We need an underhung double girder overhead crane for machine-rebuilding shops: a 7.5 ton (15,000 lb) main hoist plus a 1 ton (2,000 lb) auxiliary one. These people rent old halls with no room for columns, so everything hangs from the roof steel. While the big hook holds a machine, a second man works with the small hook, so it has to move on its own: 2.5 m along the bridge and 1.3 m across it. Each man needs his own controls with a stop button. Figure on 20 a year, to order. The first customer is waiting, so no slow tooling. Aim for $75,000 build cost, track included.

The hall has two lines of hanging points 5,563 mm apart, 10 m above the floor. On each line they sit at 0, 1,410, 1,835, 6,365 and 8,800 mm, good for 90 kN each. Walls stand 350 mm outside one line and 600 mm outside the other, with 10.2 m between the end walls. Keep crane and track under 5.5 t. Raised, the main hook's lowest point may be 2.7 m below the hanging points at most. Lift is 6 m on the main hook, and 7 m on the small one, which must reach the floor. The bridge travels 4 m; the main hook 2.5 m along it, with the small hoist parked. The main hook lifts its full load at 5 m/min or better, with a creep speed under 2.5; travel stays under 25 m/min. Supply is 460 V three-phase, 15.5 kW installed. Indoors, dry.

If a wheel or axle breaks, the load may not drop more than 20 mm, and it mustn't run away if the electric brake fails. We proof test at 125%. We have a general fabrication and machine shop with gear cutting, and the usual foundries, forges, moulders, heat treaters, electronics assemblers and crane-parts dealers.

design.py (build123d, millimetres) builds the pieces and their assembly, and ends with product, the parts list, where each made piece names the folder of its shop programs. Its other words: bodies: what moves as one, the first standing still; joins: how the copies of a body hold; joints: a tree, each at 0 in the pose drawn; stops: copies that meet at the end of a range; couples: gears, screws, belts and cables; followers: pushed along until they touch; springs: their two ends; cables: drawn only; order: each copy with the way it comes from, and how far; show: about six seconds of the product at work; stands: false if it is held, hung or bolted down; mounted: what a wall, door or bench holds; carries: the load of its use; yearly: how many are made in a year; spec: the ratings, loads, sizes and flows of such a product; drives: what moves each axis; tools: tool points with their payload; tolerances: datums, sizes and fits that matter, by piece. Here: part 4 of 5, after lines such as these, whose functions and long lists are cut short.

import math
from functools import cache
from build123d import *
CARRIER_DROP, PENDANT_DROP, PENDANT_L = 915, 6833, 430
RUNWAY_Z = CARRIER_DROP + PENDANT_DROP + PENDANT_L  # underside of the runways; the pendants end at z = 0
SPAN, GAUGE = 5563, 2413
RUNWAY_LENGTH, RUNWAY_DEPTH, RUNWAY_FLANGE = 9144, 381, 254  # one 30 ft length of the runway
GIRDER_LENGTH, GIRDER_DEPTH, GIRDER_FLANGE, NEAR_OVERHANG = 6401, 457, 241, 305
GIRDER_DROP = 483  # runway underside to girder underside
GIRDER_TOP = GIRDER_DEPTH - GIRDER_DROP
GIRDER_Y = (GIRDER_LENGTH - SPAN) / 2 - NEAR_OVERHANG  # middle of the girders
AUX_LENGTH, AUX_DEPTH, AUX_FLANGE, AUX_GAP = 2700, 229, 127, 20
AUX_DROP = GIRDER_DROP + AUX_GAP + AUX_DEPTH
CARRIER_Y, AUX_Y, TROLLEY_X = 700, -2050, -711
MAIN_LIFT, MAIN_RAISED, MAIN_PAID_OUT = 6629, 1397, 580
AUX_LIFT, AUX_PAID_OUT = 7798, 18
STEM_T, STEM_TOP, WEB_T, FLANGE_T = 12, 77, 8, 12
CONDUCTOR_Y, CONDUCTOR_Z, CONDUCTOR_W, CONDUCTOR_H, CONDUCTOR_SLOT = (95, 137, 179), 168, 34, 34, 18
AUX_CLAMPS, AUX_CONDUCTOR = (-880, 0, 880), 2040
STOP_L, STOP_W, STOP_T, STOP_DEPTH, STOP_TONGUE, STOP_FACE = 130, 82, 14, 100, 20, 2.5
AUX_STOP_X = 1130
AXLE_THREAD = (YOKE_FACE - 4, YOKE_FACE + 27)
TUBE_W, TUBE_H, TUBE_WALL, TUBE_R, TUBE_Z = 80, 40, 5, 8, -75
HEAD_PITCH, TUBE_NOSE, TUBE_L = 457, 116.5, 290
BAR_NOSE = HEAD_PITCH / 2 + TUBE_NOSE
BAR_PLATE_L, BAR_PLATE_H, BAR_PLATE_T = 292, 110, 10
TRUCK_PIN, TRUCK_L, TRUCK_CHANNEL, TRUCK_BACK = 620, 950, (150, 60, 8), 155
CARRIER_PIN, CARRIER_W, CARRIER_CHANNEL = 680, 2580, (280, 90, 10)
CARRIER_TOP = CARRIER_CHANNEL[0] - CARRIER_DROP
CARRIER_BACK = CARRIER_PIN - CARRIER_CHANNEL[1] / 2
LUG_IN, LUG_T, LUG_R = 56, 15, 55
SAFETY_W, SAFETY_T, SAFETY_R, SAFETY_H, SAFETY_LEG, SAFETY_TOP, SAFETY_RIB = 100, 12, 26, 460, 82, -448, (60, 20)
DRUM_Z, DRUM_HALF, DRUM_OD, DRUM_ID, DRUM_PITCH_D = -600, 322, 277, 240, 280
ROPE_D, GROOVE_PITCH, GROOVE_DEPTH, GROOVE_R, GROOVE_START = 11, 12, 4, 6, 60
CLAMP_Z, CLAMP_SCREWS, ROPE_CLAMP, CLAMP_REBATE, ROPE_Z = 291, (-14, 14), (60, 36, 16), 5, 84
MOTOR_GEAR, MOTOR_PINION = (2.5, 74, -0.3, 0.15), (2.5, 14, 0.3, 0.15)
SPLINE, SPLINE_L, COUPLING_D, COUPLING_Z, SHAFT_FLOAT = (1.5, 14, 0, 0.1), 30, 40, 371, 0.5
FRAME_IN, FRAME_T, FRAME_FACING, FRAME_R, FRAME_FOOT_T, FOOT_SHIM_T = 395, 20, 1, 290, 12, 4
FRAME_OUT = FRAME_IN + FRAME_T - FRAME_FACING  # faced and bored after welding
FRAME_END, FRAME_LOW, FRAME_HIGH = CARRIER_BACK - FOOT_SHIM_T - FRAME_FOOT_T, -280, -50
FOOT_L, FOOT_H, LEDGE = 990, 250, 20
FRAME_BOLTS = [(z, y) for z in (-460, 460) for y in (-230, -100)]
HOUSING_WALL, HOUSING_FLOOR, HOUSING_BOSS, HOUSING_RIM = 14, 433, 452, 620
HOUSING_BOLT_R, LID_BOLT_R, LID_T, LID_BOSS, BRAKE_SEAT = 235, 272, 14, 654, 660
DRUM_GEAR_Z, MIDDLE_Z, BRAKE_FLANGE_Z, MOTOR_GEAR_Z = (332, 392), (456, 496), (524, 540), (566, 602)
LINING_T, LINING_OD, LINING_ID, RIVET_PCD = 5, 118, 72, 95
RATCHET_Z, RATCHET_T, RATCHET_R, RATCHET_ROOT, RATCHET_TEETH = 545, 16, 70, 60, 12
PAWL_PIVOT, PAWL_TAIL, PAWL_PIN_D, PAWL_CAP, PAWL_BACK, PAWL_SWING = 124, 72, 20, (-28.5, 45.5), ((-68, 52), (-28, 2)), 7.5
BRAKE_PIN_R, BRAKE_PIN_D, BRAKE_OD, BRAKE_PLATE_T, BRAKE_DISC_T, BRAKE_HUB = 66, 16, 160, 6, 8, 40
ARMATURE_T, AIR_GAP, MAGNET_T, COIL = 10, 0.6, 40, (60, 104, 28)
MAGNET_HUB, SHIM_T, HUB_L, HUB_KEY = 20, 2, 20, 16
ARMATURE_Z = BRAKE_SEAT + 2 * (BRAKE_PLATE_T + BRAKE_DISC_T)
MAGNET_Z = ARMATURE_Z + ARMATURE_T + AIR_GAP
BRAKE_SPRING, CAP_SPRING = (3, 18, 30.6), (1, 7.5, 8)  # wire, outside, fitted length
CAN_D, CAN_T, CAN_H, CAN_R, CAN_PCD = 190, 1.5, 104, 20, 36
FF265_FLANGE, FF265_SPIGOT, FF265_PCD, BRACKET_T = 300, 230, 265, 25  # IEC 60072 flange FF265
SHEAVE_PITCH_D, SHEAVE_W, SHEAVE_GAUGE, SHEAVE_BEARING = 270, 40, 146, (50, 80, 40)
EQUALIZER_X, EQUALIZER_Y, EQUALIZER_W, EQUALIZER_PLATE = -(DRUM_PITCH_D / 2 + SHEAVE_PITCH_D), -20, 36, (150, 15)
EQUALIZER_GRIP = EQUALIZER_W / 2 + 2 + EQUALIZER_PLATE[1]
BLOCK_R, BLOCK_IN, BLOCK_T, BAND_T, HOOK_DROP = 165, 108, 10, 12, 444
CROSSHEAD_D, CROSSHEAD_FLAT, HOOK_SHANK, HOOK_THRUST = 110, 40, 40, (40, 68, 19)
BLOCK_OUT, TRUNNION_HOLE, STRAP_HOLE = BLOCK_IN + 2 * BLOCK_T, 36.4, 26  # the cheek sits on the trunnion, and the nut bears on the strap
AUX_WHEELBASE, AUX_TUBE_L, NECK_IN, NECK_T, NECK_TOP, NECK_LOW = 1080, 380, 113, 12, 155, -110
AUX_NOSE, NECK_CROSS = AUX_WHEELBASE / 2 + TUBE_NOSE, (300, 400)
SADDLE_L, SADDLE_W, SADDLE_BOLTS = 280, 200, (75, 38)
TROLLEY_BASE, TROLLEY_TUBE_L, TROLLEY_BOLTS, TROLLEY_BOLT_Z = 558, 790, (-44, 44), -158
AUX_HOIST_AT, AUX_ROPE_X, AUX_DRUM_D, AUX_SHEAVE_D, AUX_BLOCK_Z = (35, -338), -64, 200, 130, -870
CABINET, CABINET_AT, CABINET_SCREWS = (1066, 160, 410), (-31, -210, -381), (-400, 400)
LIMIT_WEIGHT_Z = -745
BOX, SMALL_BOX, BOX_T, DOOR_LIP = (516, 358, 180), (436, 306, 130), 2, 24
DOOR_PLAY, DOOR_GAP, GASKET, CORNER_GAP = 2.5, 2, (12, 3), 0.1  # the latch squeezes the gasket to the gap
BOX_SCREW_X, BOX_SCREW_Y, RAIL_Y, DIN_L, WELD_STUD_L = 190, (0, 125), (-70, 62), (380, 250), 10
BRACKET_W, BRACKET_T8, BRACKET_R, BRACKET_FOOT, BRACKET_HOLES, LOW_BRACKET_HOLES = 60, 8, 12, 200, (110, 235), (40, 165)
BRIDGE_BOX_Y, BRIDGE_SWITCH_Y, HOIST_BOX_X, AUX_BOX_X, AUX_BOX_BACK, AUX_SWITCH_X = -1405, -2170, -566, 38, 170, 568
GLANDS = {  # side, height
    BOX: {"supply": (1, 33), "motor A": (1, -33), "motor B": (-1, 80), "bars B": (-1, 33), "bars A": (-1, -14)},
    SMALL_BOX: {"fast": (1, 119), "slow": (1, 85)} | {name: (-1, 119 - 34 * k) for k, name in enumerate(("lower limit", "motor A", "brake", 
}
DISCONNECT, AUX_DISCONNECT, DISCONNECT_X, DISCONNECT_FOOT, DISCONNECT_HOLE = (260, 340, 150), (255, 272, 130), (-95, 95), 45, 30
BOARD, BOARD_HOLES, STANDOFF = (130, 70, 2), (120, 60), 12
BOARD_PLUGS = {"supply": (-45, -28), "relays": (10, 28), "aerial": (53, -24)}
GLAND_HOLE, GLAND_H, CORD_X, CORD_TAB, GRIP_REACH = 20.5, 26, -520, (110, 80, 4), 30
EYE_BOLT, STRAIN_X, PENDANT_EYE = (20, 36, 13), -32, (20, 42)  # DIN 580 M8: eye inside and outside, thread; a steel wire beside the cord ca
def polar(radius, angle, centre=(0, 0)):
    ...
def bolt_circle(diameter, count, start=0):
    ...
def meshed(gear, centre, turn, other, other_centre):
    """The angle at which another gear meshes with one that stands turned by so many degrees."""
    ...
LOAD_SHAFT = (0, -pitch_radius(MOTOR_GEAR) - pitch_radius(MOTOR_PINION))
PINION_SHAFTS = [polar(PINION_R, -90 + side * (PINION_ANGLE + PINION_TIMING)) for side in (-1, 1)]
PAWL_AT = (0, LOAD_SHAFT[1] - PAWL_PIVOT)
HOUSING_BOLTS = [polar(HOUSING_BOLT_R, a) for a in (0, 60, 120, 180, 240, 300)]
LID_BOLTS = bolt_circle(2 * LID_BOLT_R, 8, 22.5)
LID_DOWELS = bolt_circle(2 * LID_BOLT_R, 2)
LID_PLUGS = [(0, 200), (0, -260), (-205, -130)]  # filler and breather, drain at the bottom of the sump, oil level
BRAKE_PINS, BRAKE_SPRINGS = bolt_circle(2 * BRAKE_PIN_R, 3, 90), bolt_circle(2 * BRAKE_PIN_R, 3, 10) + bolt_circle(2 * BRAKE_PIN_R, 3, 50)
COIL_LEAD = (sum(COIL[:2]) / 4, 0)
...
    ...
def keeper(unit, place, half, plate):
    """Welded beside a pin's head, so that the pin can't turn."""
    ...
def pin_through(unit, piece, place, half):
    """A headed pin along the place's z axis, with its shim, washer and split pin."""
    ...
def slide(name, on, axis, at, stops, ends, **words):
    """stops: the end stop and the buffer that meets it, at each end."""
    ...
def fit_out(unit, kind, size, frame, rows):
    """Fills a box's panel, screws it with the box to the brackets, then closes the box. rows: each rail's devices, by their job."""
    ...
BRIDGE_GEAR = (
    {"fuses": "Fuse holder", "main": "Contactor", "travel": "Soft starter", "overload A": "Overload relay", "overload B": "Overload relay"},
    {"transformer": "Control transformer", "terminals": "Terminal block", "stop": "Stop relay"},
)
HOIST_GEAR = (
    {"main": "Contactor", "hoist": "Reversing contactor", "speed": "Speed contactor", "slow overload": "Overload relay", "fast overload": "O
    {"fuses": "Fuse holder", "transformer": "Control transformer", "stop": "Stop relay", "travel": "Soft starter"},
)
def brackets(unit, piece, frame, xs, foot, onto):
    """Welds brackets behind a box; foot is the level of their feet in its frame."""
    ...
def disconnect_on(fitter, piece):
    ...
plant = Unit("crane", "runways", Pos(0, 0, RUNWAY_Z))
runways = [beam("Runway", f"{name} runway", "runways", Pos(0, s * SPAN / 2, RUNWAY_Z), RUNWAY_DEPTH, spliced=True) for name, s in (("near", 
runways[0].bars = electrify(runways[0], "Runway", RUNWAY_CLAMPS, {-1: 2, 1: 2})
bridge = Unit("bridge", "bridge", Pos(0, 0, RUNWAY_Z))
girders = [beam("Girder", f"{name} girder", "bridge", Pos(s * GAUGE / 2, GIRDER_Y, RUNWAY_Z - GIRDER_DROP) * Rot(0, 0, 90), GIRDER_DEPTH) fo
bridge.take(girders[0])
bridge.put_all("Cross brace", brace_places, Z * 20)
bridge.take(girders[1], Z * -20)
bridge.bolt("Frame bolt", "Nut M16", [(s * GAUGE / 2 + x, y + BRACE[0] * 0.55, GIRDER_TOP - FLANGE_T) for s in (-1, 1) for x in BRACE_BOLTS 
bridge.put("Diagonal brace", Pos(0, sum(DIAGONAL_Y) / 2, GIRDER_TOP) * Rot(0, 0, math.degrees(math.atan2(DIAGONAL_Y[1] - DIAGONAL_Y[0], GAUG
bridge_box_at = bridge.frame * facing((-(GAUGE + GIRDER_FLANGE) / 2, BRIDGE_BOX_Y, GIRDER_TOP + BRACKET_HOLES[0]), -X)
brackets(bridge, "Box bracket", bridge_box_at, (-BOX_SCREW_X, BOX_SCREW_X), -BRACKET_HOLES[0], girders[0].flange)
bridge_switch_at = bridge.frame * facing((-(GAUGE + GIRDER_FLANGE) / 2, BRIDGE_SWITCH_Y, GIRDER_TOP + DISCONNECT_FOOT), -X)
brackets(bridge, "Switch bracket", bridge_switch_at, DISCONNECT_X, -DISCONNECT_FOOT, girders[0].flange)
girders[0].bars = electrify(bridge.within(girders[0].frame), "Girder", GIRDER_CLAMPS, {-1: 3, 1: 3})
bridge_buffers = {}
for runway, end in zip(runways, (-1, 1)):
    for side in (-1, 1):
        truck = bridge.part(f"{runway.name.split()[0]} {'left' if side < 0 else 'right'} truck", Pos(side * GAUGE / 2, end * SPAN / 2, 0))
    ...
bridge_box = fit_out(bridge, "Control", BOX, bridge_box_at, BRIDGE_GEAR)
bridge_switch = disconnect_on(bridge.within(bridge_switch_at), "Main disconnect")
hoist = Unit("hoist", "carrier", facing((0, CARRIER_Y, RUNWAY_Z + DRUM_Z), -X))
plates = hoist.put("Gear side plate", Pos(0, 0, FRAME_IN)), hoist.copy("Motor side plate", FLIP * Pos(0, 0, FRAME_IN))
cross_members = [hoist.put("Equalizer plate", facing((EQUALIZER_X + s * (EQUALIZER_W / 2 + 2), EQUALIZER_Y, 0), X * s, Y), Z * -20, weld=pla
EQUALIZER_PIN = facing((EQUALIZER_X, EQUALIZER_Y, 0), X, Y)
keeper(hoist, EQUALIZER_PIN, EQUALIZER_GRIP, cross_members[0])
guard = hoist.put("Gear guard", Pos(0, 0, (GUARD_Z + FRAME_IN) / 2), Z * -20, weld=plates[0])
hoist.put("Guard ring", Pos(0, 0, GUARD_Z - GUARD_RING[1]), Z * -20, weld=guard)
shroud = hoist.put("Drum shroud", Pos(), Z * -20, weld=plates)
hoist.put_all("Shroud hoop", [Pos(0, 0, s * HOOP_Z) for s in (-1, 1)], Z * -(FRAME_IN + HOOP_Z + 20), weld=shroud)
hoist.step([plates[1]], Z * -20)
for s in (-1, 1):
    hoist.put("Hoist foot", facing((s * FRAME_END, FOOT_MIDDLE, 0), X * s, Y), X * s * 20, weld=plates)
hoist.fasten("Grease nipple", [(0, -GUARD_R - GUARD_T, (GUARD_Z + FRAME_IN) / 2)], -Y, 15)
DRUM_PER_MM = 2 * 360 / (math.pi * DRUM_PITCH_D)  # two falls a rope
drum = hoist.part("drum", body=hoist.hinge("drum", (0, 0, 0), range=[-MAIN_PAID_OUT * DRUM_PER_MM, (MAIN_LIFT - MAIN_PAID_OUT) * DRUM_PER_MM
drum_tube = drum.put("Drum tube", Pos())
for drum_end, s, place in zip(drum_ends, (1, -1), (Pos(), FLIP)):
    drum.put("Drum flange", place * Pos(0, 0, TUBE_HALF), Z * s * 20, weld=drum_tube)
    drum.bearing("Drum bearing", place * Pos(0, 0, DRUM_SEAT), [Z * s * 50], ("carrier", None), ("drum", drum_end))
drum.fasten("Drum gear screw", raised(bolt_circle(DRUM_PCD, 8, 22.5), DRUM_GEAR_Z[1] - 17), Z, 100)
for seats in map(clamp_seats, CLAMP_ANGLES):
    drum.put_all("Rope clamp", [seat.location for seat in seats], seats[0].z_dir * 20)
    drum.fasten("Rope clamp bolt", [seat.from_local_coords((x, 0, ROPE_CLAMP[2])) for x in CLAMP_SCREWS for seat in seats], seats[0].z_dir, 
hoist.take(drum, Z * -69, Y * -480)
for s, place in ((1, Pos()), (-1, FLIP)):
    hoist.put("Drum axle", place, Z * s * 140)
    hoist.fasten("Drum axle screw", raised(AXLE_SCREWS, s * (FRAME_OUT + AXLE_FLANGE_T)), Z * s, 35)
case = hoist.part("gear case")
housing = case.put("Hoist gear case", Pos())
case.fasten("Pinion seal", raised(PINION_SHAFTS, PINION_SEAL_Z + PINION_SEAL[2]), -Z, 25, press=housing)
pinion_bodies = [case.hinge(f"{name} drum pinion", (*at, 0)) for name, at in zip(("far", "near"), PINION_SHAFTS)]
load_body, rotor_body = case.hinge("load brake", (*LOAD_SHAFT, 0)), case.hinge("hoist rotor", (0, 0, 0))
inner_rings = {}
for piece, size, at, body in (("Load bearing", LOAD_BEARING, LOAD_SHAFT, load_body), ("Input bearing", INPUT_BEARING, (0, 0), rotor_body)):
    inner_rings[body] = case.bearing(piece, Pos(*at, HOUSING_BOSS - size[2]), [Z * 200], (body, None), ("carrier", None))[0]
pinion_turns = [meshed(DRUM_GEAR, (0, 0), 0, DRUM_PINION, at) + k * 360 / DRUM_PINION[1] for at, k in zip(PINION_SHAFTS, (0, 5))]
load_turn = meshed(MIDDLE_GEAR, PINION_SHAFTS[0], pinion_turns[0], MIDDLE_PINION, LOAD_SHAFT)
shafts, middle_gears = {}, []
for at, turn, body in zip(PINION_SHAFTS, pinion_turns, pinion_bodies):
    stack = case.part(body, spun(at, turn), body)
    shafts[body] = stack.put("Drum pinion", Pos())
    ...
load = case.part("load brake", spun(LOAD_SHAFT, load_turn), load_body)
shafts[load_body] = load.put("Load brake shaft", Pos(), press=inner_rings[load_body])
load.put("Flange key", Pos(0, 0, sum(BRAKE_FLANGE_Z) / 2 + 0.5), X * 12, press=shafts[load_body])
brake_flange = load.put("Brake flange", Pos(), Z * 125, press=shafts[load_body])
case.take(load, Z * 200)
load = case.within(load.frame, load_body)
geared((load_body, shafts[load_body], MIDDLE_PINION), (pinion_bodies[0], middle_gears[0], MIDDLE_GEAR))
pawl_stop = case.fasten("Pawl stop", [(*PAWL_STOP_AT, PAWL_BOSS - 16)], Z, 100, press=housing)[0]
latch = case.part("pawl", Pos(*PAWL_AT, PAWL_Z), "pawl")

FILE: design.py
pawl = latch.put("Pawl", Pos())
CAP_Z = BRAKE_FLANGE_Z[1] - PAWL_Z
pawl_cap = latch.put("Pawl cap", Pos(*PAWL_CAP, CAP_Z), Z * -10)
latch.put("Cap spring", Pos(*PAWL_CAP, CAP_Z + CAP_L), Z * 15)
latch.put("Pawl cap", Pos(*PAWL_CAP, CAP_Z + CAP_L + CAP_SPRING[2]), Z * 10)
case.take(latch, Z * 100)
case.put("Pawl pin", Pos(*PAWL_AT, 0), Z * 120, press=housing)
pack = case.part("ratchet", spun(LOAD_SHAFT, 12, RATCHET_Z), case.hinge("ratchet", (*LOAD_SHAFT, 0)))  # turns with its shaft in lifting, and stands in lowering; left uncoupled
ratchet = pack.put("Ratchet", Pos())
pack.put("Ratchet bush", Pos(), Z * 25, press=ratchet)
pack.put("Brake lining", Pos(0, 0, RATCHET_T), Z * 10)
pack.put("Brake lining", Rot(0, 0, 30) * Rot(180, 0, 0), Z * -10)
pack.fasten("Lining rivet", raised(bolt_circle(RIVET_PCD, 4, 15), RATCHET_T + LINING_T - 3), Z, 25)
case.take(pack, Z * 110)
case.hinge("pawl", (*PAWL_AT, 0), -Z, range=[0, PAWL_SWING], holds_by=[pawl_cap, brake_flange])
STOPS += [{"joint": "pawl", "at": 0, "between": [pawl, pawl_stop]}, {"joint": "pawl", "at": PAWL_SWING, "between": [pawl, ratchet]}]
motor_gear = load.copy("Motor gear", Pos())  # floats on its thread between lining and dog; listed with the shaft
load.step([motor_gear], Z * 80, lead=LOAD_LEAD, at=load.point(0, 0, THREAD_Z[0]))
load.fasten("Dog pin", [(*DOG_AT, MOTOR_GEAR_Z[1] - DOG_DEPTH + 1)], Z, 35, press=motor_gear)
collar = load.put("Retaining collar", Pos(0, 0, COLLAR_Z[0]), Z * 45)
load.put("Collar pin", aimed((0, -COLLAR_D / 2, sum(COLLAR_Z) / 2), Y), Y * 52, Z * 45, press=collar)

rotor_turn = meshed(MOTOR_GEAR, LOAD_SHAFT, load_turn, MOTOR_PINION, (0, 0))
rotor = case.within(case.frame * Rot(0, 0, rotor_turn), rotor_body)
shafts[rotor_body] = rotor.put("Motor pinion", Pos(), Z * 280, press=inner_rings[rotor_body])
geared((rotor_body, shafts[rotor_body], MOTOR_PINION), (load_body, motor_gear, MOTOR_GEAR))
for piece, at, body in (*(("Pinion end bearing", at, body) for at, body in zip(PINION_SHAFTS, pinion_bodies)), ("Load end bearing", LOAD_SHAFT, load_body), ("Input bearing", (0, 0), rotor_body)):
    case.bearing(piece, Pos(*at, END_BEARING_Z), [Z * 75], (body, shafts[body]), ("carrier", None))
# Both bores stay open for the anvil until the shafts and their bearings are pressed; the seal goes over the spline on a sleeve
case.put("Input seal", Pos(0, 0, HOUSING_BOSS - INPUT_BEARING[2] - INPUT_SEAL[2] - 2), Z * -70, press=housing)
case.put("Bore cap", Pos(*LOAD_SHAFT, BORE_CAP_SEAT - BORE_CAP[1]), Z * -20, press=housing)
case.fasten("Housing dowel", raised(LID_DOWELS, HOUSING_RIM - 16), Z, 25, press=housing)
lid = case.part("cover")  # on liquid gasket
hoist_cover = lid.put("Hoist gear cover", Pos())
lid.put("Input seal", Pos(0, 0, BRAKE_SEAT - INPUT_SEAL[2] - 6), Z * 20, press=hoist_cover)
lid.put_all("Brake pin", [Pos(x, y, 0) for x, y in BRAKE_PINS], Z * 25)
for piece, points in (("Breather", LID_PLUGS[:1]), ("Housing plug", LID_PLUGS[1:])):
    lid.fasten(piece, raised(points, HOUSING_RIM + LID_T + 6), Z, 25)
case.take(lid, Z * 80)
case.fasten("Housing bolt", raised(LID_BOLTS, HOUSING_RIM + LID_T), Z, 40)
counter = [case.copy("Geared limit", Pos(*LIMIT_SHAFT, LID_BOSS)), case.copy("Geared limit shaft", spun(LIMIT_SHAFT, pinion_turns[1], LID_BOSS), pinion_bodies[1])]
case.step(counter, Z * 30)  # on liquid gasket
case.fasten("Geared limit screw", raised(LIMIT_SCREWS, LID_BOSS + LIMIT_FLANGE[1]), Z, 20)

rotor.put("Hub key", Pos(0, 0, BRAKE_SEAT + BRAKE_PLATE_T + HUB_L / 2), X * 10, Z * 90, press=shafts[rotor_body])
rotor.put("Brake hub", Pos(0, 0, BRAKE_SEAT + BRAKE_PLATE_T), Z * 90, press=shafts[rotor_body])
for k in (0, 1):
    case.put("Brake plate", Pos(0, 0, BRAKE_SEAT + k * (BRAKE_PLATE_T + BRAKE_DISC_T)), Z * 100)
    friction_disc = rotor.put("Friction disc", Pos(0, 0, BRAKE_SEAT + BRAKE_PLATE_T + k * (BRAKE_PLATE_T + BRAKE_DISC_T)), Z * 100)
armature = case.put("Brake armature", Pos(0, 0, ARMATURE_Z), Z * 80, body="armature")
case.fasten("Brake shim", raised(BRAKE_PINS, MAGNET_Z - SHIM_T), Z, 65)
for x, y in BRAKE_SPRINGS:
    coil = case.put("Brake spring", Pos(x, y, ARMATURE_Z + ARMATURE_T), Z * 60)
    SPRINGS.append({"copy": coil, "from": ["armature", case.point(x, y, ARMATURE_Z + ARMATURE_T)], "to": ["carrier", case.point(x, y, ARMATURE_Z + ARMATURE_T + BRAKE_SPRING[2])]})
magnet = case.part("magnet", Pos(0, 0, MAGNET_Z))
pot = magnet.put("Magnet pot", Pos())
magnet.put("Brake coil", Pos(0, 0, 1), Z * -35, glue=pot)
case.take(magnet, Z * 65)
JOINTS.append({"name": "brake release", "type": "slide", "on": "carrier", "moves": "armature", "at": case.point(0, 0, ARMATURE_Z), "axis": case.way(Z), "range": [0, AIR_GAP]})
STOPS += [{"joint": "brake release", "at": 0, "between": [armature, friction_disc]}, {"joint": "brake release", "at": AIR_GAP, "between": [armature, pot]}]
case.fasten("Nut M12", raised(BRAKE_PINS, MAGNET_Z + MAGNET_T), Z, 20)
CAN_Z = MAGNET_Z + MAGNET_T + MAGNET_HUB
can = case.part("can", Pos(0, 0, CAN_Z))
can.put("Brake can", Pos())
can.fasten("Gland", raised([COIL_LEAD], CAN_T), Z, 20)
can.fasten("Gland nut", raised([COIL_LEAD], 0), -Z, 12)
case.take(can, Z * 110)
case.fasten("Can screw", raised(bolt_circle(CAN_PCD, 3, 90), CAN_Z + CAN_T), Z, 20)
hoist.take(case, Z * 100)

hoist.fasten("Case bolt", raised(HOUSING_BOLTS, FRAME_IN), -Z, 2 * FRAME_OUT + 30)

line = hoist.part("drive shaft", Rot(0, 0, rotor_turn), rotor_body)
line.put("Drive shaft", Pos())
for s, place in ((1, Pos()), (-1, Rot(180, 0, 0))):
    line.put("Coupling", place * Pos(0, 0, COUPLING_Z), Z * s * 35)
    line.fasten("Set screw", [(COUPLING_D / 2, 0, s * (COUPLING_Z - 15))], X, 12)
hoist.take(line, Z * -830)
hoist.fasten("Motor stud", raised(MOTOR_BOLTS, -FRAME_IN - 80), -Z, 25)
hoist.put("Motor bracket", FLIP * Pos(0, 0, FRAME_OUT), Z * -60)
MOTOR_FACE = -FRAME_OUT - BRACKET_T
hoist_motor = [hoist.copy("Hoist motor", Pos(0, 0, MOTOR_FACE)), hoist.copy("Hoist motor rotor", spun((0, 0), rotor_turn, MOTOR_FACE), rotor_body)]
hoist.step(hoist_motor, Z * -80)
for s in (-1, 1):
    hoist.fasten("Nut M12", [(x, y, MOTOR_FACE - 14) for x, y in MOTOR_BOLTS if x * s > 0], -Z, 22, X * s * 80)

equalizer = hoist.part("equalizer", EQUALIZER_PIN, hoist.hinge("equalizer", (EQUALIZER_X, EQUALIZER_Y, 0), X))
equalizer.put("Equalizer bush", Pos(), Z * 45, press=equalizer.put("Equalizer sheave", Pos()))
hoist.take(equalizer, Y * 180)
pin_through(hoist, "Equalizer pin", EQUALIZER_PIN, EQUALIZER_GRIP)
hoist.put_all("Rope guard", [EQUALIZER_PIN * Pos(x, y, -EQUALIZER_GRIP) for x, y in ROPE_GUARDS], X * -80, press=cross_members)
limit = hoist.within(hoist.frame * EQUALIZER_PIN * Pos(0, SWITCH_Y, EQUALIZER_GRIP))
SWITCH_X = sum(SWITCH_SCREWS) / 2
switch, plunger = limit.copy("Limit switch", Pos(SWITCH_X, 0, 0)), limit.copy("Limit plunger", Pos(SWITCH_X, 0, 0), "limit plunger")
limit.step([switch, plunger], Y * -200)
limit.fasten("Limit screw", [(x, 0, SWITCH_FLANGE) for x in SWITCH_SCREWS], Z, 22, Y * -200)
slide("limit plunger", "carrier", Z, limit.point(SWITCH_X, -PLUNGER_STROKE, PLUNGER_Z), [(plunger, switch)] * 2, (0, PLUNGER_STROKE))

# ---------------------------------------------------------------- Hook block
BLOCK_X, BLOCK_Y = -(DRUM_PITCH_D + SHEAVE_PITCH_D) / 2, HOOK_DROP - MAIN_RAISED - MAIN_PAID_OUT - DRUM_Z
block = Unit("hook block", "block", hoist.frame * Pos(BLOCK_X, BLOCK_Y, 0))
block.put("Crosshead", Pos())
swivel = block.hinge("hook swivel", (0, 0, 0), Y)
for s, place in ((1, Pos()), (-1, FLIP)):
    body = block.hinge(f"block sheave {'AB'[s < 0]}", (0, 0, 0))  # the rope turns it; left uncoupled
    pulley = block.part(body, place * Pos(0, 0, SHEAVE_GAUGE / 2), body)
    pulley.bearing("Sheave bearing", Pos(0, 0, -SHEAVE_W / 2), [Z * 45], ("block", None), (body, pulley.put("Block sheave", Pos())))
    block.take(pulley, Z * s * 110)
    block.put("Sheave spacer", place * Pos(0, 0, (SHEAVE_GAUGE + SHEAVE_W) / 2), Z * s * 70)
    shell = block.part(f"shell {'AB'[s < 0]}", place)
    cheek = shell.put("Block cheek", Pos(0, 0, BLOCK_IN))
    shell.put("Block strap", Pos(0, 0, BLOCK_IN + BLOCK_T), Z * 20, weld=cheek)
    if s > 0:
        band = shell.put("Block band", Pos(), Z * -20, weld=cheek)
        block.take(shell, Z * 280)
        upright = Plane((0, -HOOK_BOWL, 0), x_dir=-Z, z_dir=Y).location
        main_hook = block.put("Main hook", upright, Y * -280, body=swivel)
        rings = [block.copy("Hook bearing seat", aimed((0, CROSSHEAD_FLAT, 0), Y)), block.copy("Hook bearing race", aimed((0, CROSSHEAD_FLAT, 0), Y), swivel)]
        block.step(rings, Y * 60, Z * -190)
        hook_nut = block.put("Hook nut", upright * Pos(0, 0, HOOK_NUT_Z), Y * 40, Z * -190, body=swivel)
        block.fasten("Hook pin", [(0, HOOK_NUT_Z - HOOK_BOWL + 26, 32)], -Z, 150, body=swivel, press=hook_nut)
    else:
        block.take(shell, Z * -60)
    block.fasten("Block nut", [(0, 0, s * BLOCK_OUT)], Z * s, 38)
# The block hangs midway between its four falls; "at" names one of them
JOINTS.append({"name": "main hoist", "type": "cord", "on": "carrier", "moves": "block", "at": hoist.point(EQUALIZER_X, EQUALIZER_Y + GUARD_Y, SHEAVE_GAUGE / 2), "axis": [0, 0, -1], "range": [-MAIN_PAID_OUT, MAIN_LIFT - MAIN_PAID_OUT]})
COUPLES.append({"follows": "main hoist", "drive": "drum", "ratio": 1 / DRUM_PER_MM, "drum": drum_tube})

# ---------------------------------------------------------------- Main carrier
carrier = Unit("carrier", "carrier", Pos(0, CARRIER_Y, RUNWAY_Z))
CARRIER_Z = CARRIER_TOP - CARRIER_CHANNEL[0] / 2
PIN_Z = TUBE_Z - GIRDER_DROP
near_beam = carrier.put("Carrier beam", facing((0, -CARRIER_BACK, CARRIER_Z), -Y))
far_beam = carrier.copy("Carrier beam", facing((0, CARRIER_BACK, CARRIER_Z), Y))
sides = carrier.put_all("Carrier side", [facing((s * CARRIER_W / 2, 0, CARRIER_Z), X * -s) for s in (-1, 1)], Y * 20, weld=[near_beam, far_beam])
carrier.step([far_beam], Y * 20)
for e, member in ((-1, near_beam), (1, far_beam)):
    xs = [s * GAUGE / 2 + t * (LUG_IN + LUG_T / 2) - e * LUG_T / 2 for s in (-1, 1) for t in (-1, 1)]
    lugs = carrier.put_all("Carrier lug", [facing((x, e * CARRIER_PIN, PIN_Z), X * e) for x in xs], Y * e * 100, weld=member)
    for s, lug in zip((-1, 1), lugs[1:3]):
        keeper(carrier, facing((s * GAUGE / 2, e * CARRIER_PIN, PIN_Z), X * s), LUG_IN + LUG_T, lug)
for s, member in zip((-1, 1), sides):
    hooked = carrier.within(carrier.frame * facing((s * (CARRIER_W / 2 + SAFETY_T), 0, SAFETY_TOP), Y * -s, -Z))
    hooked.put("Safety rib", Pos(0, 0, -SAFETY_RIB[1] / 2), (X + Y) * -20, weld=hooked.put("Safety lug", Pos(), X * -20, weld=member))
BOX_Y = -CARRIER_BACK - CARRIER_CHANNEL[1]
carrier.put_all("Box strap", [facing((HOIST_BOX_X + s * BOX_SCREW_X, BOX_Y, CARRIER_Z), -Y) for s in (-1, 1)], Y * -20, weld=near_beam)
tab = carrier.within(carrier.frame * Pos(CORD_X, -BOX_Y + GRIP_REACH / 2, -CARRIER_DROP))
tab.put("Cord tab", Pos(0, 0, -CORD_TAB[2]), Z * -20, weld=far_beam)
tab.fasten("Gland", [(0, GRIP_REACH / 2, -CORD_TAB[2])], -Z, 20)
tab.fasten("Gland nut", [(0, GRIP_REACH / 2, 0)], Z, 12)
tab.put("Eye bolt", facing((STRAIN_X, GRIP_REACH / 2, -CORD_TAB[2]), -Z, X), Z * -20)
tab.fasten("Eye nut", [(STRAIN_X, GRIP_REACH / 2, 0)], Z, 15)
for e, member in ((-1, near_beam), (1, far_beam)):
    carrier.put("Foot ledge", Pos(0, e * (CARRIER_BACK - LEDGE / 2), DRUM_Z + FOOT_MIDDLE - (FOOT_H + LEDGE) / 2), Y * -e * 20, weld=member)
carrier.take(hoist, Z * 320)
for e in (-1, 1):
    carrier.put_all("Foot shim", [facing((x, e * CARRIER_BACK, DRUM_Z + FOOT_MIDDLE), Y * -e) for x, _ in FRAME_BOLTS[::2]], Z * 260)
    carrier.fasten("Foot bolt", [(x, e * (CARRIER_BACK + CARRIER_CHANNEL[2]), DRUM_Z + z) for x, z in FRAME_BOLTS], Y * e, 65)
    carrier.fasten("Nut M20", [(x, e * FRAME_END, DRUM_Z + z) for x, z in FRAME_BOLTS], Y * -e, 40, Z * -300)
carrier_buffers = {}
for girder, s in zip(girders, (-1, 1)):
    for e in (-1, 1):
        bar = load_bar(f"carrier {girder.name.split()[0]} bar {'AB'[e > 0]}", "carrier", carrier.frame * Pos(s * GAUGE / 2, e * CARRIER_PIN, -GIRDER_DROP) * Rot(0, 0, 90), "Carrier bar plate", "Carrier sleeve", e)
        for h in (-1, 1):
            wheel_head(bar, h * HEAD_PITCH / 2, -s, girder, "case" if e == h == 1 else None, ((1, 1), (-1, -1)) if (s, e, h) == (-1, 1, -1) else ())
        carrier.take(bar, Z * 330)
        pin_through(carrier, "Carrier pin", facing((s * GAUGE / 2, e * CARRIER_PIN, PIN_Z), X * s), LUG_IN + LUG_T)
        carrier_buffers[s, e] = bar.buffer
hoist_box = fit_out(carrier, "Hoist", SMALL_BOX, carrier.frame * facing((HOIST_BOX_X, BOX_Y - BRACKET_T8, CARRIER_Z), -Y), HOIST_GEAR)

# ---------------------------------------------------------------- Auxiliary bridge, trolley and hoist
aux = beam("Aux", "aux bridge", "aux bridge", Pos(0, AUX_Y, RUNWAY_Z - AUX_DROP), AUX_DEPTH)
aux_box_at = aux.frame * facing((AUX_BOX_X, -AUX_BOX_BACK, AUX_DEPTH + LOW_BRACKET_HOLES[0]), -Y)
brackets(aux, "Low box bracket", aux_box_at, (-BOX_SCREW_X, BOX_SCREW_X), -LOW_BRACKET_HOLES[0], aux.flange)
aux_switch_at = aux.frame * facing((AUX_SWITCH_X, 0, AUX_DEPTH + DISCONNECT_FOOT), -Y)
brackets(aux, "Switch bracket", aux_switch_at, DISCONNECT_X, -DISCONNECT_FOOT, aux.flange)
aux.bars = electrify(aux, "Aux", AUX_CLAMPS, {-1: 2, 1: 3})

trolley = Unit("trolley", "trolley", aux.frame * Pos(TROLLEY_X, 0, 0))
trolley_tube = trolley.put("Trolley tube", Pos(-TROLLEY_TUBE_L / 2, 0, TUBE_Z))
for s in (-1, 1):
    trolley.put("Trolley hanger", facing((0, s * TUBE_W / 2, 0), Y * s), Y * s * 20, weld=trolley_tube)
    king_pin(trolley, s * TROLLEY_BASE / 2, trolley_tube)
trolley.put("Trolley drop lug", facing((-LUG_T / 2, 0, 0), X), Z * 20, weld=trolley_tube)
trolley_buffers = [buffer(trolley, s * TROLLEY_TUBE_L / 2, trolley_tube) for s in (-1, 1)]
wheel_head(trolley, -TROLLEY_BASE / 2, 1, aux, None, ((-1, 1), (1, 1)))
wheel_head(trolley, TROLLEY_BASE / 2, 1, aux, "gearmotor", ((-1, -1),))
AUX_PER_MM = 2 * 360 / (math.pi * AUX_DRUM_D)
trolley.hinge("aux drum", (0, *AUX_HOIST_AT), X, range=[-AUX_PAID_OUT * AUX_PER_MM, (AUX_LIFT - AUX_PAID_OUT) * AUX_PER_MM])
unit = trolley.part("hoist")
aux_hoist = [unit.copy("Aux hoist", Pos()), unit.copy("Aux drum", aimed((0, *AUX_HOIST_AT), X), "aux drum")]
unit.step(aux_hoist)
unit.put("Aux cabinet", facing(Vector(CABINET_AT) - Y * CABINET[1] / 2, Y), Y * -CABINET[1])
for s in (-1, 1):
    unit.fasten("Cabinet screw", [cabinet_screw(x, s) for x in CABINET_SCREWS], Z * s, 20)
unit.put("Eye bolt", facing(AUX_EYE, Y, X), Y * 20)
trolley.take(unit, Z * -80)
trolley.bolt("Hanger bolt", "Nut M16", [(x, -TUBE_W / 2 - BAR_PLATE_T, TROLLEY_BOLT_Z) for x in TROLLEY_BOLTS], -Y, TUBE_W + 2 * BAR_PLATE_T)
aux.take(trolley, X * -1100)
aux_stops = end_stops(aux, aux, AUX_STOP_X)

aux_buffers = {}
for girder, s in zip(girders, (-1, 1)):
    neck = aux.part(f"{girder.name.split()[0]} truck", Pos(s * GAUGE / 2, 0, AUX_DEPTH + AUX_GAP) * Rot(0, 0, 90))
    saddle = neck.put("Saddle", Pos(0, 0, -AUX_GAP) * Rot(0, 0, 90))
    cheeks = [neck.put("Gooseneck", facing((0, t * NECK_IN, 0), Y * t), Z * 20, weld=saddle) for t in (-1, 1)]
    for t, cheek in zip((-1, 1), cheeks):
        neck.put("Aux drop lug", facing((-t * LUG_T / 2, 0, 0), X * t), Z * 20, weld=[saddle, cheek])
    for e in (-1, 1):
        ribs = [neck.put("Neck plate", facing((e * x, 0, 0), X * e), Z * -120, weld=cheeks) for x in NECK_CROSS]
        tube_copy = neck.put("Aux tube", tube_end(e * AUX_NOSE), X * e * 150, weld=ribs)
        king_pin(neck, e * AUX_WHEELBASE / 2, tube_copy)
        aux_buffers[s, e] = buffer(neck, e * AUX_NOSE, tube_copy)
    for e in (-1, 1):
        wheel_head(neck, e * AUX_WHEELBASE / 2, -1, girder, "case" if e < 0 else None, ((-e, -e),) if s < 0 else ())
    aux.take(neck, Z * 330)
    aux.bolt("Saddle bolt", "Nut M12", [(s * GAUGE / 2 + a * SADDLE_BOLTS[0], b * SADDLE_BOLTS[1], AUX_DEPTH + NECK_T) for a in (-1, 1) for b in (-1, 1)], Z, NECK_T + FLANGE_T)
aux_box = fit_out(aux, "Control", BOX, aux_box_at, BRIDGE_GEAR)

AUX_FALL = AUX_HOIST_AT[0] - AUX_DRUM_D / 2
DEAD_END = (AUX_ROPE_X, AUX_FALL + AUX_SHEAVE_D, AUX_HOIST_AT[1] - 122)
aux_block = Unit("aux block", "aux block", trolley.frame * facing((AUX_ROPE_X, AUX_FALL + AUX_SHEAVE_D / 2, AUX_BLOCK_Z), X))
aux_hook = [aux_block.copy("Aux block", Pos()), aux_block.copy("Aux hook", Plane((0, -AUX_BOWL, 0), x_dir=X, z_dir=Y).location, aux_block.hinge("aux hook swivel", (0, 0, 0), Y))]
# The block hangs midway between its two falls; "at" names the dead end
JOINTS.append({"name": "aux hoist", "type": "cord", "on": "trolley", "moves": "aux block", "at": trolley.point(*DEAD_END), "axis": [0, 0, -1], "range": [-AUX_PAID_OUT, AUX_LIFT - AUX_PAID_OUT]})
COUPLES.append({"follows": "aux hoist", "drive": "aux drum", "ratio": 1 / AUX_PER_MM, "drum": aux_hoist[1]})

# ---------------------------------------------------------------- Everything rolls on from the end of its rail, and the stops follow
bridge.take(carrier, Y * 3800)
bridge.take(aux, Y * -1900)
aux_switch = disconnect_on(bridge.within(aux_switch_at, aux.body), "Aux disconnect")
girder_stops = [end_stops(bridge, girder, GIRDER_LENGTH / 2 - STOP_L) for girder in girders]
for runway in runways:
    ORDER.append({"group": runway.name, "steps": runway.steps})
plant.step(["@" + runway.name for runway in runways])
plant.take(bridge, X * 6900)
runway_stops = [end_stops(plant, runway, RUNWAY_LENGTH / 2 - STOP_L) for runway in runways]
plant.take(block, Z * -100)
plant.step(aux_hook, Z * -100)


def dangle(unit, piece, name, top, drop):
    """A piece that hangs on a wire of its own. It swings every way"""
    JOINTS.append({"name": name, "type": "hinge", "on": unit.body, "moves": name, "at": unit.point(*top), "axis": [1, 0, 0], "range": [-3, 3], "slack": True})
    plant.within(unit.frame, name).put(piece, Pos(top) * Pos(0, 0, -drop), Y * -100)


MAIN_CORD, AUX_CORD = (CORD_X, -BOX_Y + GRIP_REACH, -CARRIER_DROP - CORD_TAB[2] - GLAND_H), (CORD_ENTRY[0], CABINET_BACK + ENTRY_H + 40, CABINET_AT[2] - CABINET[2] / 2)
MAIN_CORD_DROP, AUX_CORD_DROP = RUNWAY_Z + MAIN_CORD[2] - PENDANT_L, RUNWAY_Z - AUX_DROP + AUX_CORD[2] - PENDANT_L
LIMIT_CORD = (AUX_ROPE_X + 30, AUX_FALL + AUX_SHEAVE_D, AUX_HOIST_AT[1] - 134)
dangle(carrier, "Pendant", "main pendant", MAIN_CORD, MAIN_CORD_DROP)
dangle(trolley, "Pendant", "aux pendant", AUX_CORD, AUX_CORD_DROP)
dangle(trolley, "Limit weight", "limit weight", LIMIT_CORD, LIMIT_CORD[2] - LIMIT_WEIGHT_Z - 35)
ORDER += plant.steps

STOP_INSET = STOP_L - STOP_FACE
BRIDGE_TRAVEL = RUNWAY_LENGTH / 2 - STOP_INSET - GAUGE / 2 - TRUCK_PIN - BAR_NOSE
FAR_STOP, NEAR_STOP = GIRDER_Y + GIRDER_LENGTH / 2 - STOP_INSET, GIRDER_Y - GIRDER_LENGTH / 2 + STOP_INSET
CARRIER_FAR = FAR_STOP - CARRIER_Y - CARRIER_PIN - BAR_NOSE
AUX_NEAR = NEAR_STOP - AUX_Y + AUX_NOSE
BETWEEN = CARRIER_Y - CARRIER_PIN - BAR_NOSE - AUX_Y - AUX_NOSE  # carrier and auxiliary bridge share the girders: each reaches its far limit once the other stands at its own stop
slide("bridge", "runways", X, [0, -SPAN / 2, RUNWAY_Z], [(runway_stops[0][k], bridge_buffers[-1, s, s]) for k, s in enumerate((-1, 1))], (-BRIDGE_TRAVEL, BRIDGE_TRAVEL))
slide("carrier", "bridge", Y, carrier.point(0, 0, -GIRDER_DROP), [None, (girder_stops[0][1], carrier_buffers[-1, 1])], (AUX_NEAR - BETWEEN, CARRIER_FAR), after={"aux bridge": AUX_NEAR})
slide("aux bridge", "bridge", Y, aux.point(0, 0, AUX_DEPTH), [(girder_stops[0][0], aux_buffers[-1, -1]), None], (AUX_NEAR, CARRIER_FAR + BETWEEN), after={"carrier": CARRIER_FAR})
slide("trolley", "aux bridge", X, trolley.point(0, 0, 0), zip(aux_stops, trolley_buffers), [s * (AUX_STOP_X + STOP_FACE - TROLLEY_TUBE_L / 2) - TROLLEY_X for s in (-1, 1)])


# ================================================================ Ropes
def along(unit, *stations):
    """Points of a cable in a unit's frame, each as (point, direction)."""
    return [[unit.body, unit.point(*point), unit.way(Vector(way).normalized())] for point, way in stations]


def reverse(run):
    return [[body, point, [-v + 0 for v in way]] for body, point, way in run[::-1]]


def main_fall(s):
    """From the drum, round a block sheave, up to the equalizer."""
    z, r = s * SHEAVE_GAUGE / 2, SHEAVE_PITCH_D / 2
    return [*along(hoist, ((-DRUM_PITCH_D / 2, 0, s * ROPE_Z), -Y)), *along(block, ((r, 0, z), -Y), ((0, -r, z), -X), ((-r, 0, z), Y)), *along(hoist, *(((EQUALIZER_X, EQUALIZER_Y + y, z), Y) for y in (GUARD_Y, 0)))]


def wraps(s):
    """The rope as it lies in one half of the drum, through its clamps."""
    quarters = round((CLAMP_Z - GROOVE_PITCH - ROPE_Z) / GROOVE_PITCH * 4)
    angles = [180 - 45 * k for k in range(2 * quarters + 3)]
    lead = s * GROOVE_PITCH / (math.pi * DRUM_PITCH_D)
    return along(drum, *(((*polar(DRUM_PITCH_D / 2, a), s * (ROPE_Z + (180 - a) / 360 * GROOVE_PITCH)), (*polar(1, a - 90), lead)) for a in angles))


CABLES = []


def cable(d, finish, *runs):
    CABLES.append({"d": d, "finish": finish, "through": [point for run in runs for point in run]})


cable(ROPE_D, "blackened steel", main_fall(1), along(hoist, ((EQUALIZER_X, EQUALIZER_Y + SHEAVE_GAUGE / 2, 0), -Z)), reverse(main_fall(-1)))
for s in (-1, 1):
    cable(ROPE_D, "blackened steel", wraps(s))
cable(6, "blackened steel", along(trolley, ((AUX_ROPE_X, AUX_FALL, AUX_HOIST_AT[1]), -Z)),
      along(aux_block, *((polar(AUX_SHEAVE_D / 2, a) + (0,), polar(1, a + 90)) for a in (180, 225, 270, 315, 360))),
      along(trolley, (DEAD_END, Z)))
cable(3, "steel", along(trolley, (LIMIT_CORD, -Z)), along(trolley.within(trolley.frame, "limit weight"), ((*LIMIT_CORD[:2], LIMIT_WEIGHT_Z + 35), -Z)))


# ================================================================ Wiring
def run(body, corners, bend):
    """Straight from corner to corner, with bends of this radius where the straights leave room."""
    legs = [b - a for a, b in zip(corners, corners[1:])]
    cuts = [0, *(bend * math.tan(math.radians(a.get_angle(b)) / 2) for a, b in zip(legs, legs[1:])), 0]
    room = [min(1, 0.97 * leg.length / max(a + b, 1)) for leg, a, b in zip(legs, cuts, cuts[1:])]
    points = [(corners[0], legs[0])]
    for k in range(1, len(legs)):
        if (cut := cuts[k] * min(room[k - 1 : k + 1])) > 0.1:
            points += [(corners[k] - legs[k - 1].normalized() * cut, legs[k - 1]), (corners[k] + legs[k].normalized() * cut, legs[k])]
    points.append((corners[-1], legs[-1]))
    return [[body, rounded(point), rounded(way.normalized())] for point, way in points]


def lead(place, point, out, length):
    """A cable's end on a part, and the corner in front of it."""
    return [(place * Pos(Vector(point) + out * reach)).position for reach in (0, length)]


def gland(box, name, length):
    side, y = GLANDS[box.size][name]
    return [(box.frame * Pos(side * (box.size[0] / 2 + reach), y, box.size[2] / 2)).position for reach in (-10, 26, 26 + length)]


def entry(switch, size, k, length):
    point = switch_entries(size)[k]
    return lead(switch.frame, point, X * math.copysign(1, point[0]), length)


def shoe_lead(body, k, length):
    return lead(COLLECTORS[body][k], (0, 0, 0), -Z, length)


def motor_lead(body, k, length):
    return lead(MOTORS[body][k][1], (0, 0, 0), X, length)


def wire(body, d, start, corners, end, bend=None):
    """corners: x, y and the height from the runways' underside."""
    cable(d, "black rubber", run(body, [*start, *(Vector(x, y, RUNWAY_Z + z) for x, y, z in corners), *end[::-1]], bend or 5 * d))


def bar_feed(x, y, rail_drop):
    return lead(Pos(x, y, RUNWAY_Z - rail_drop), (0, 0, CONDUCTOR_Z + CONDUCTOR_H), Z, 90)


TERMINALS = {"in": (0, 1), "coil": (-1, 1), "out": (0, -1), "fast": (4, -1), "aux": (-1, -1)}  # pole from the left, and upper or lower row


def terminal(box, name):
    """A core's way up from a gland, a plug of the board, an earth stud, or a device's terminal."""
    width, _, depth = box.size
    if name in GLANDS[box.size]:
        side, y = GLANDS[box.size][name]
        return [(side * (width / 2 - reach), y, depth / 2) for reach in (10, 24)]
    if name == "shell":
        return [(BOX_T + WELD_STUD_L + reach - width / 2, *SHELL_STUD) for reach in (0, 6)]
    if name == "earth":
        return [(*EARTH_STUD, BOX_T + 16)]
    job, end = name.rsplit(" ", 1)
    if job == "board":
        return [(BOARD_AT[0] + BOARD_PLUGS[end][0], BOARD_AT[1] + BOARD_PLUGS[end][1], BOX_T + STANDOFF + BOARD[2] + 11)]
    (piece, x, y), (pole, row) = box.devices[job], TERMINALS[end]
    across, height, tall, poles = SWITCHGEAR[piece]
    return [(x + across / poles * (pole % poles - (poles - 1) / 2), y + row * height * 0.375, BOX_T + PANEL_T + tall * 0.7 - 6)]


def inside(box, power, control, earthed):
    """Bundles of single cores, each given as "from > to". earthed: the glands whose cables have an earth core."""
    width, _, depth = box.size

    def lay(d, colour, corners):
        cable(d, f"{colour} plastic", run(box.body, [(box.frame * Pos(p)).position for p in corners], 13))

    for colour, links in (("black", power), ("red", control), ("green", [f"{name} > earth" for name in (*earthed, "shell")])):
        for n, link in enumerate(links):
            start, end = (terminal(box, name) for name in link.split(" > "))
            top = depth - 6 - 4 * (n % 2)
            lay(4, colour, [*start, (*start[-1][:2], top), (*end[-1][:2], top), *end[::-1]])
    loop = depth - 70  # the door's earth strap hangs in a loop behind the hinges
    lay(4, "green", [*terminal(box, "earth"), (*EARTH_STUD, loop), (DOOR_STUD[0] + 60, DOOR_STUD[1], loop - 25), (*DOOR_STUD, loop + 20), (*DOOR_STUD, depth + DOOR_GAP - WELD_STUD_L)])
    x = BOARD_AT[0] + BOARD_PLUGS["aerial"][0]
    lay(1.5, "grey", [(width / 2 - 10, AERIAL_Y, depth / 2), (x, AERIAL_Y, depth / 2), (x, AERIAL_Y, BOX_T + STANDOFF + BOARD[2] + 2)])


def bridge_wiring(box, *through):
    """The bars below are fed straight from the fuses; the main contactor switches this bridge's motors only."""
    power = ["supply > fuses in", "fuses out > terminals in", "terminals out > bars A", "terminals out > bars B", "fuses out > transformer in", "fuses out > main in", "main out > travel in",
             "travel out > overload A in", "travel out > overload B in", "overload A out > motor A", "overload B out > motor B"]
    control = [*through, "terminals aux > bars B", "terminals coil > stop coil", "transformer aux > stop in", "stop out > main coil", "transformer out > board supply", "main aux > board relays",
               "board relays > overload A coil", "overload A aux > overload B coil", "overload B aux > travel coil", "travel aux > motor A", "travel aux > motor B"]
    inside(box, power, control, GLANDS[BOX])

def pendant_cord(name, top, drop, eye):
    """Leads the last cable down to its pendant with a bow of slack, and hangs the pendant on a strain wire."""
    end = top - Z * drop
    CABLES[-1]["through"] += [[name, rounded(end + way), [0, 0, -1]] for way in (Z * 400, Vector(50, 0, 200), Vector())]
    cable(3, "steel", [eye, [name, rounded(end + Vector(STRAIN_X, 0, PENDANT_EYE[0] / 2 - PENDANT_EYE[1])), [0, 0, -1]]])


LEFT, BOX_FACE = -GAUGE / 2, -(GAUGE + GIRDER_FLANGE + BOX[2]) / 2
WEB_LANE = LEFT - 14
NEAR, FAR = -SPAN / 2, SPAN / 2

# Bridge: runway collectors, disconnect, box, both motors and the girder's bars
wire("bridge", 10, shoe_lead("bridge", 0, 280), [(-1800, NEAR - 116, -275), (-1450, NEAR - 60, -255), (-1450, NEAR + 280, -200)], entry(bridge_switch, DISCONNECT, 1, 90))
wire("bridge", 10, shoe_lead("bridge", 1, 110), [(-1930, NEAR + 245, -100), (-1384, NEAR + 260, -100)], entry(bridge_switch, DISCONNECT, 0, 110))
wire("bridge", 14, entry(bridge_switch, DISCONNECT, 2, 110), [], gland(bridge_box, "supply", 130))
wire("bridge", 14, motor_lead("bridge", 0, 95), [(-1690, NEAR + 55, -560), (-1555, NEAR + 90, -330), (-1575, NEAR + 270, -150), (BOX_FACE, NEAR + 480, -70), (BOX_FACE, -1770, -70)], gland(bridge_box, "motor A", 80), 110)
wire("bridge", 14, motor_lead("bridge", 1, 95), [(-1690, FAR + 55, -560), (-1555, FAR, -330), (-1575, FAR - 270, -150), (WEB_LANE, FAR - 450, -90), (WEB_LANE, -800, -90), (BOX_FACE, -940, -90)], gland(bridge_box, "motor B", 180), 110)
wire("bridge", 10, gland(bridge_box, "bars B", 110), [(BOX_FACE, -1010, -120)], bar_feed(LEFT - CONDUCTOR_Y[1], -1010, GIRDER_DROP))
wire("bridge", 10, gland(bridge_box, "bars A", 55), [(LEFT + CONDUCTOR_Y[1], -1066, GIRDER_TOP + 50)], bar_feed(LEFT + CONDUCTOR_Y[1], -1066, GIRDER_DROP))
bridge_wiring(bridge_box)

# Main carrier: the cables rise beside the box and lie on the frame
LANE, DECK = CARRIER_Y - CARRIER_BACK, CARRIER_TOP + 12
BOX_MIDDLE = CARRIER_Y + BOX_Y - BRACKET_T8 - SMALL_BOX[2] / 2


def from_hoist_box(name, d, corners, end):
    side = GLANDS[SMALL_BOX][name][0]
    riser = 50 + 18 * [other for other, (wall, _) in GLANDS[SMALL_BOX].items() if wall == side].index(name)
    x = HOIST_BOX_X + side * (SMALL_BOX[0] / 2 + GLAND_H + riser)
    wire("carrier", d, gland(hoist_box, name, riser), [(x, BOX_MIDDLE, DECK + 75), *corners(x)], end)


def travel_lead(k):
    return lead(MOTORS["carrier"][k][1], (-24, 0, -48), -Z, 60)


for winding, y, z in (("fast", LANE - 10, 25), ("slow", LANE - 27, -25)):  # a cable to each of the motor's windings
    terminals = lead(hoist.frame * Pos(0, 0, MOTOR_FACE + z), HOIST_TERMINALS, Y, 80)
    from_hoist_box(winding, 14, lambda x: [(x, y, DECK + 75), (x + 150, y, DECK), (terminals[0].X, y, DECK), (terminals[0].X, CARRIER_Y - 200, -330)], terminals)
outlet = lead(hoist.frame, (*LIMIT_SHAFT, LID_BOSS + LIMIT_CASE[2] + 18), Z, 78)
from_hoist_box("lower limit", 8, lambda x: [(x, LANE + 100, DECK + 30), (x, outlet[0].Y - 120, DECK)], outlet)
from_hoist_box("motor A", 10, lambda x: [(x, LANE - 45, DECK), (1042, LANE - 45, DECK), (1042, 1510, DECK)], travel_lead(1))
from_hoist_box("brake", 8, lambda x: [(x, LANE + 200, DECK)], lead(hoist.frame, (*COIL_LEAD, MAGNET_Z + COIL[2]), Z, 150))
from_hoist_box("upper limit", 8, lambda x: [(x, 1375, DECK), (SWITCH_X, 1375, DECK), (SWITCH_X, 1200, -520)], lead(limit.frame, (SWITCH_X, 45, 21), Y, 85))
from_hoist_box("motor B", 10, lambda x: [(x, 1300, DECK), (-1042, 1400, DECK), (-1042, 1510, DECK)], travel_lead(0))
from_hoist_box("bars A", 10, lambda x: [(x, 1044, DECK), (-1090, 1044, DECK)], shoe_lead("carrier", 1, 0)[:1])
from_hoist_box("bars B", 10, lambda x: [(x, 1264, -650), (-1150, 1264, -630), (-1322, 1260, -630)], shoe_lead("carrier", 0, 0)[:1])
top = Vector(carrier.point(*MAIN_CORD))
from_hoist_box("pendant", 14, lambda x: [(x, 1395, DECK + 20), (top.X - 90, 1395, DECK), (top.X, top.Y, DECK)], [top])
pendant_cord("main pendant", top, MAIN_CORD_DROP, *along(tab, ((STRAIN_X, GRIP_REACH / 2, -CORD_TAB[2] - EYE_BOLT[1]), -Z)))
inside(
    hoist_box,
    ["bars A > fuses in", "fuses out > transformer in", "fuses out > main in", "main out > hoist in", "hoist out > speed in", "speed out > slow overload in", "speed fast > fast overload in",
     "slow overload out > slow", "fast overload out > fast", "speed aux > rectifier in", "rectifier out > brake", "main out > travel in", "travel out > motor A", "travel out > motor B"],
    ["bars B > stop coil", "transformer aux > stop in", "stop out > pendant", "pendant > main coil", "main aux > bars B", "transformer out > board supply", "pendant > board relays",
     "board relays > upper limit", "board relays > lower limit", "upper limit > hoist coil", "lower limit > hoist coil", "board relays > slow overload coil", "slow overload aux > fast overload coil",
     "fast overload aux > speed coil", "board relays > travel coil", "travel aux > motor A", "travel aux > motor B"],
    ["bars B", "fast", "slow", "motor A", "motor B", "upper limit", "lower limit", "brake"],
)

# Auxiliary bridge: girder collectors, disconnect, box, both motors and the beam's bars
EDGE, TOP = AUX_Y - AUX_FLANGE / 2 - 9, AUX_DEPTH - AUX_DROP
wire("aux bridge", 10, shoe_lead("aux bridge", 0, 45), [(-1360, AUX_Y - 420, -560), (-1360, AUX_Y - 290, -640), (-1040, AUX_Y - 290, -640), (-1040, AUX_Y - 200, TOP + 40), (-980, AUX_Y + 38, TOP + 16), (850, AUX_Y + 38, TOP + 16)],
     entry(aux_switch, AUX_DISCONNECT, 1, 150))
wire("aux bridge", 10, shoe_lead("aux bridge", 1, 45), [(-1030, AUX_Y + 400, TOP + 20), (-980, AUX_Y + 54, TOP + 16), (790, AUX_Y + 54, TOP + 16)], entry(aux_switch, AUX_DISCONNECT, 0, 90))
wire("aux bridge", 14, entry(aux_switch, AUX_DISCONNECT, 2, 48), [], gland(aux_box, "supply", 48))
wire("aux bridge", 14, motor_lead("aux bridge", 1, 60), [(1300, AUX_Y - 400, -830), (1170, AUX_Y - 590, -930), (1050, AUX_Y - 650, -800), (1070, AUX_Y - 640, -600), (960, AUX_Y - 400, -540), (930, AUX_Y - 240, TOP + 10), (860, EDGE, TOP + 7), (400, EDGE, TOP + 7)],
     gland(aux_box, "motor A", 78), 90)
wire("aux bridge", 14, motor_lead("aux bridge", 0, 90), [(-990, AUX_Y - 330, -718), (-990, AUX_Y - 330, -460), (-860, AUX_Y - 200, -440), (-700, EDGE, TOP + 7), (-520, EDGE, TOP + 20)], gland(aux_box, "motor B", 130), 90)
wire("aux bridge", 10, gland(aux_box, "bars B", 50), [], bar_feed(-296, AUX_Y + CONDUCTOR_Y[0], AUX_DROP))
wire("aux bridge", 10, gland(aux_box, "bars A", 50), [(-340, AUX_Y - 200, TOP + 63)], bar_feed(-340, AUX_Y - CONDUCTOR_Y[0], AUX_DROP))
bridge_wiring(aux_box, "supply > terminals coil")


# Trolley: collectors, motor and pendant, to the back of the hoist's cabinet
def to_cabinet(k):
    x, z = CABINET_ENTRIES[k]
    return lead(trolley.frame, (x, CABINET_BACK + ENTRY_H, z), Y, 40)


wire("trolley", 10, shoe_lead("trolley", 0, 130), [], to_cabinet(0))
wire("trolley", 10, shoe_lead("trolley", 1, 200), [(TROLLEY_X - 140, AUX_Y - 60, -880)], to_cabinet(1))
wire("trolley", 10, shoe_lead("trolley", 2, 130), [], to_cabinet(2))
wire("trolley", 10, lead(MOTORS["trolley"][0][1], (0, 0, 0), Y, 45), [(TROLLEY_X + 140, AUX_Y + 286, -611), (TROLLEY_X + 140, AUX_Y + 200, -880), (TROLLEY_X + 140, AUX_Y - 60, -880)], to_cabinet(3))
top = Vector(trolley.point(*AUX_CORD))
wire("trolley", 14, to_cabinet(4), [], [top])
CABLES[-1]["finish"] = "#6b5f2e rubber"
pendant_cord("aux pendant", top, AUX_CORD_DROP, *along(trolley, (Vector(AUX_EYE) + Vector(0, 1, -1) * EYE_BOLT[1] / 2, -Z)))

# ================================================================ The product
ORANGE, BLUE, WHITE, RUST, CORAL = "#e8601c paint", "#5c7484 paint", "#dcdcd8 paint", "#b04a34 paint", "#d9603c paint"
NAVY, CHARCOAL, BROWN, BLACK, BARE, RUBBER = "#1c4670 paint", "#3a3836 paint", "#6b4a40 plastic", "blackened steel", "steel", "black rubber"
S235, S355, C45, ALLOY, CASE = "mild steel S235", "structural steel S355", "steel C45", "alloy steel 42CrMo4", "case-hardening steel 16MnCr5"
DUCTILE, IRON, BRONZE, SHEET, SPRING = "ductile iron", "cast iron", "phosphor bronze", "steel DC01", "spring steel"
BEARING_STEEL = {"material": "bearing steel 100Cr6", "finish": BARE}


def thread(male, d, pitch, start, end):
    return {"male": male, "d": d, "pitch": pitch, "from": [0, 0, start], "to": [0, 0, end]}


def made(name, material, finish, **words):
    return {name: {"folder": name.lower().replace(" ", "_"), "material": material, "finish": finish, **words}}


def bought(name, what, **words):
    return {name: {"bought": what, **words}}


CABINET_THREADS = [{"male": False, "d": 6, "pitch": 1, "from": list(cabinet_screw(x, s)), "to": list(Vector(cabinet_screw(x, s)) - Z * s * 16)} for x in CABINET_SCREWS for s in (-1, 1)]
CABINET_THREADS.append({"male": False, "d": 8, "pitch": 1.25, "from": list(AUX_EYE), "to": list(Vector(AUX_EYE) - Y * 16)})
PIECES = {
    **made("Runway tread", C45, BLUE),
    **made("Runway stem", S355, BLUE),
    **made("Runway web", S355, BLUE),
    **made("Runway end web", S355, BLUE),
    **made("Runway flange", S355, BLUE),
    **made("Runway end flange", S355, BLUE),
    **made("Splice plate", S355, BLUE),
    **made("Hanger clip", DUCTILE, WHITE),
    **made("Hanger plate", S355, WHITE),
    **made("Girder tread", C45, ORANGE),
    **made("Girder stem", S355, ORANGE),
    **made("Girder web", S355, ORANGE),
    **made("Girder flange", S355, ORANGE),
    **made("Cross brace", S235, ORANGE),
    **made("Diagonal brace", S235, ORANGE),
    **made("End stop", DUCTILE, ORANGE),
    **made("Truck channel", S355, ORANGE),
    **made("Truck stiffener", S355, ORANGE),
    **made("Drop lug", S355, ORANGE),
    **made("Truck leg", S355, ORANGE),
    **made("Truck cheek", S355, ORANGE),
    **made("Truck tie", S355, ORANGE),
    **made("Truck pin", ALLOY, ORANGE),
    **made("Pin keeper", S235, ORANGE),
    **made("Truck sleeve", S355, ORANGE),
    **made("Load tube", S355, ORANGE),
    **made("Buffer tube", S355, ORANGE),
    **made("Bar plate", S355, ORANGE),
    **made("King pin", S355, ORANGE),
    **made("Wheel", ALLOY, ORANGE),
    **made("Geared wheel", ALLOY, BLACK),
    **made("Axle", ALLOY, BLACK, threads=[thread(True, 20, 1.5, *AXLE_THREAD)]),
    **made("Yoke half", DUCTILE, ORANGE),
    **made("Tapped yoke half", DUCTILE, ORANGE),
    **made("Gearmotor yoke half", DUCTILE, ORANGE),
    **made("Post bar", S355, ORANGE),
    **made("Cover bar", S355, ORANGE),
    **made("Collector post", S235, ORANGE),
    **made("Cover post", S235, ORANGE),
    **made("Gear case", DUCTILE, ORANGE),
    **made("Gear cover", IRON, ORANGE),
    **made("Cross shaft", CASE, BARE),
    **made("First shaft", CASE, BARE),
    **made("Second shaft", CASE, BARE),
    **made("Drive gear", CASE, BARE),
    **made("Drive pinion", CASE, BARE),
    **made("Carrier beam", S355, ORANGE),
    **made("Carrier side", S355, ORANGE),
    **made("Carrier lug", S355, ORANGE),
    **made("Safety lug", S355, ORANGE),
    **made("Safety rib", S355, ORANGE),
    **made("Cord tab", S235, ORANGE),
    **made("Carrier bar plate", S355, ORANGE),
    **made("Carrier sleeve", S355, ORANGE),
    **made("Carrier pin", ALLOY, ORANGE),
    **made("Gear side plate", S355, ORANGE),
    **made("Motor side plate", S355, ORANGE, threads=[*({"male": False, "d": 12, "pitch": 1.75, "from": [x, y, 0], "to": [x, y, FRAME_OUT - FRAME_IN]} for x, y in MOTOR_BOLTS)]),
    **made("Hoist foot", S355, ORANGE),
    **made("Foot shim", S235, "zinc steel"),
    **made("Foot ledge", S355, ORANGE),
    **made("Equalizer plate", S355, ORANGE),
    **made("Drum shroud", S235, ORANGE),
    **made("Shroud hoop", S235, ORANGE),
    **made("Gear guard", S235, ORANGE),
    **made("Guard ring", S235, ORANGE),
    **made("Drum tube", S355, BARE),
    **made("Drum end", S355, BARE),
    **made("Drum flange", S355, BARE),
    **made("Rope clamp", S355, BARE),
    **made("Drum gear", ALLOY, BARE),
    **made("Drum axle", ALLOY, BARE),
    **made("Motor bracket", S355, ORANGE),
    **made("Drive shaft", ALLOY, BARE),
    **made("Coupling", ALLOY, BARE),
    **made("Hoist gear case", IRON, ORANGE),
    **made("Hoist gear cover", IRON, ORANGE),
    **made("Drum pinion", CASE, BARE),
    **made("Pinion spacer", CASE, BARE),
    **made("Intermediate gear", CASE, BARE),
    **made("Load brake shaft", CASE, BARE),
    **made("Brake flange", ALLOY, BARE),
    **made("Ratchet", ALLOY, BARE),
    **made("Ratchet bush", BRONZE, "bronze"),
    **made("Motor gear", ALLOY, BARE),
    **made("Retaining collar", C45, BARE),
    **made("Pawl", ALLOY, BARE),
    **made("Pawl cap", BRONZE, "bronze"),
    **made("Cap spring", SPRING, BARE),
    **made("Pawl pin", ALLOY, BARE),
    **made("Motor pinion", CASE, BARE),
    **made("Brake hub", C45, BARE),
    **made("Brake plate", C45, BARE),
    **made("Brake armature", S235, BARE),
    **made("Brake pin", ALLOY, BARE, threads=[*(thread(True, 12, 1.75, *ends) for ends in BRAKE_PIN_THREADS)]),
    **made("Magnet pot", S235, BARE),
    **made("Brake spring", SPRING, BARE),
    **made("Brake can", SHEET, ORANGE),
    **made("Equalizer sheave", C45, BARE),
    **made("Equalizer bush", BRONZE, "bronze"),
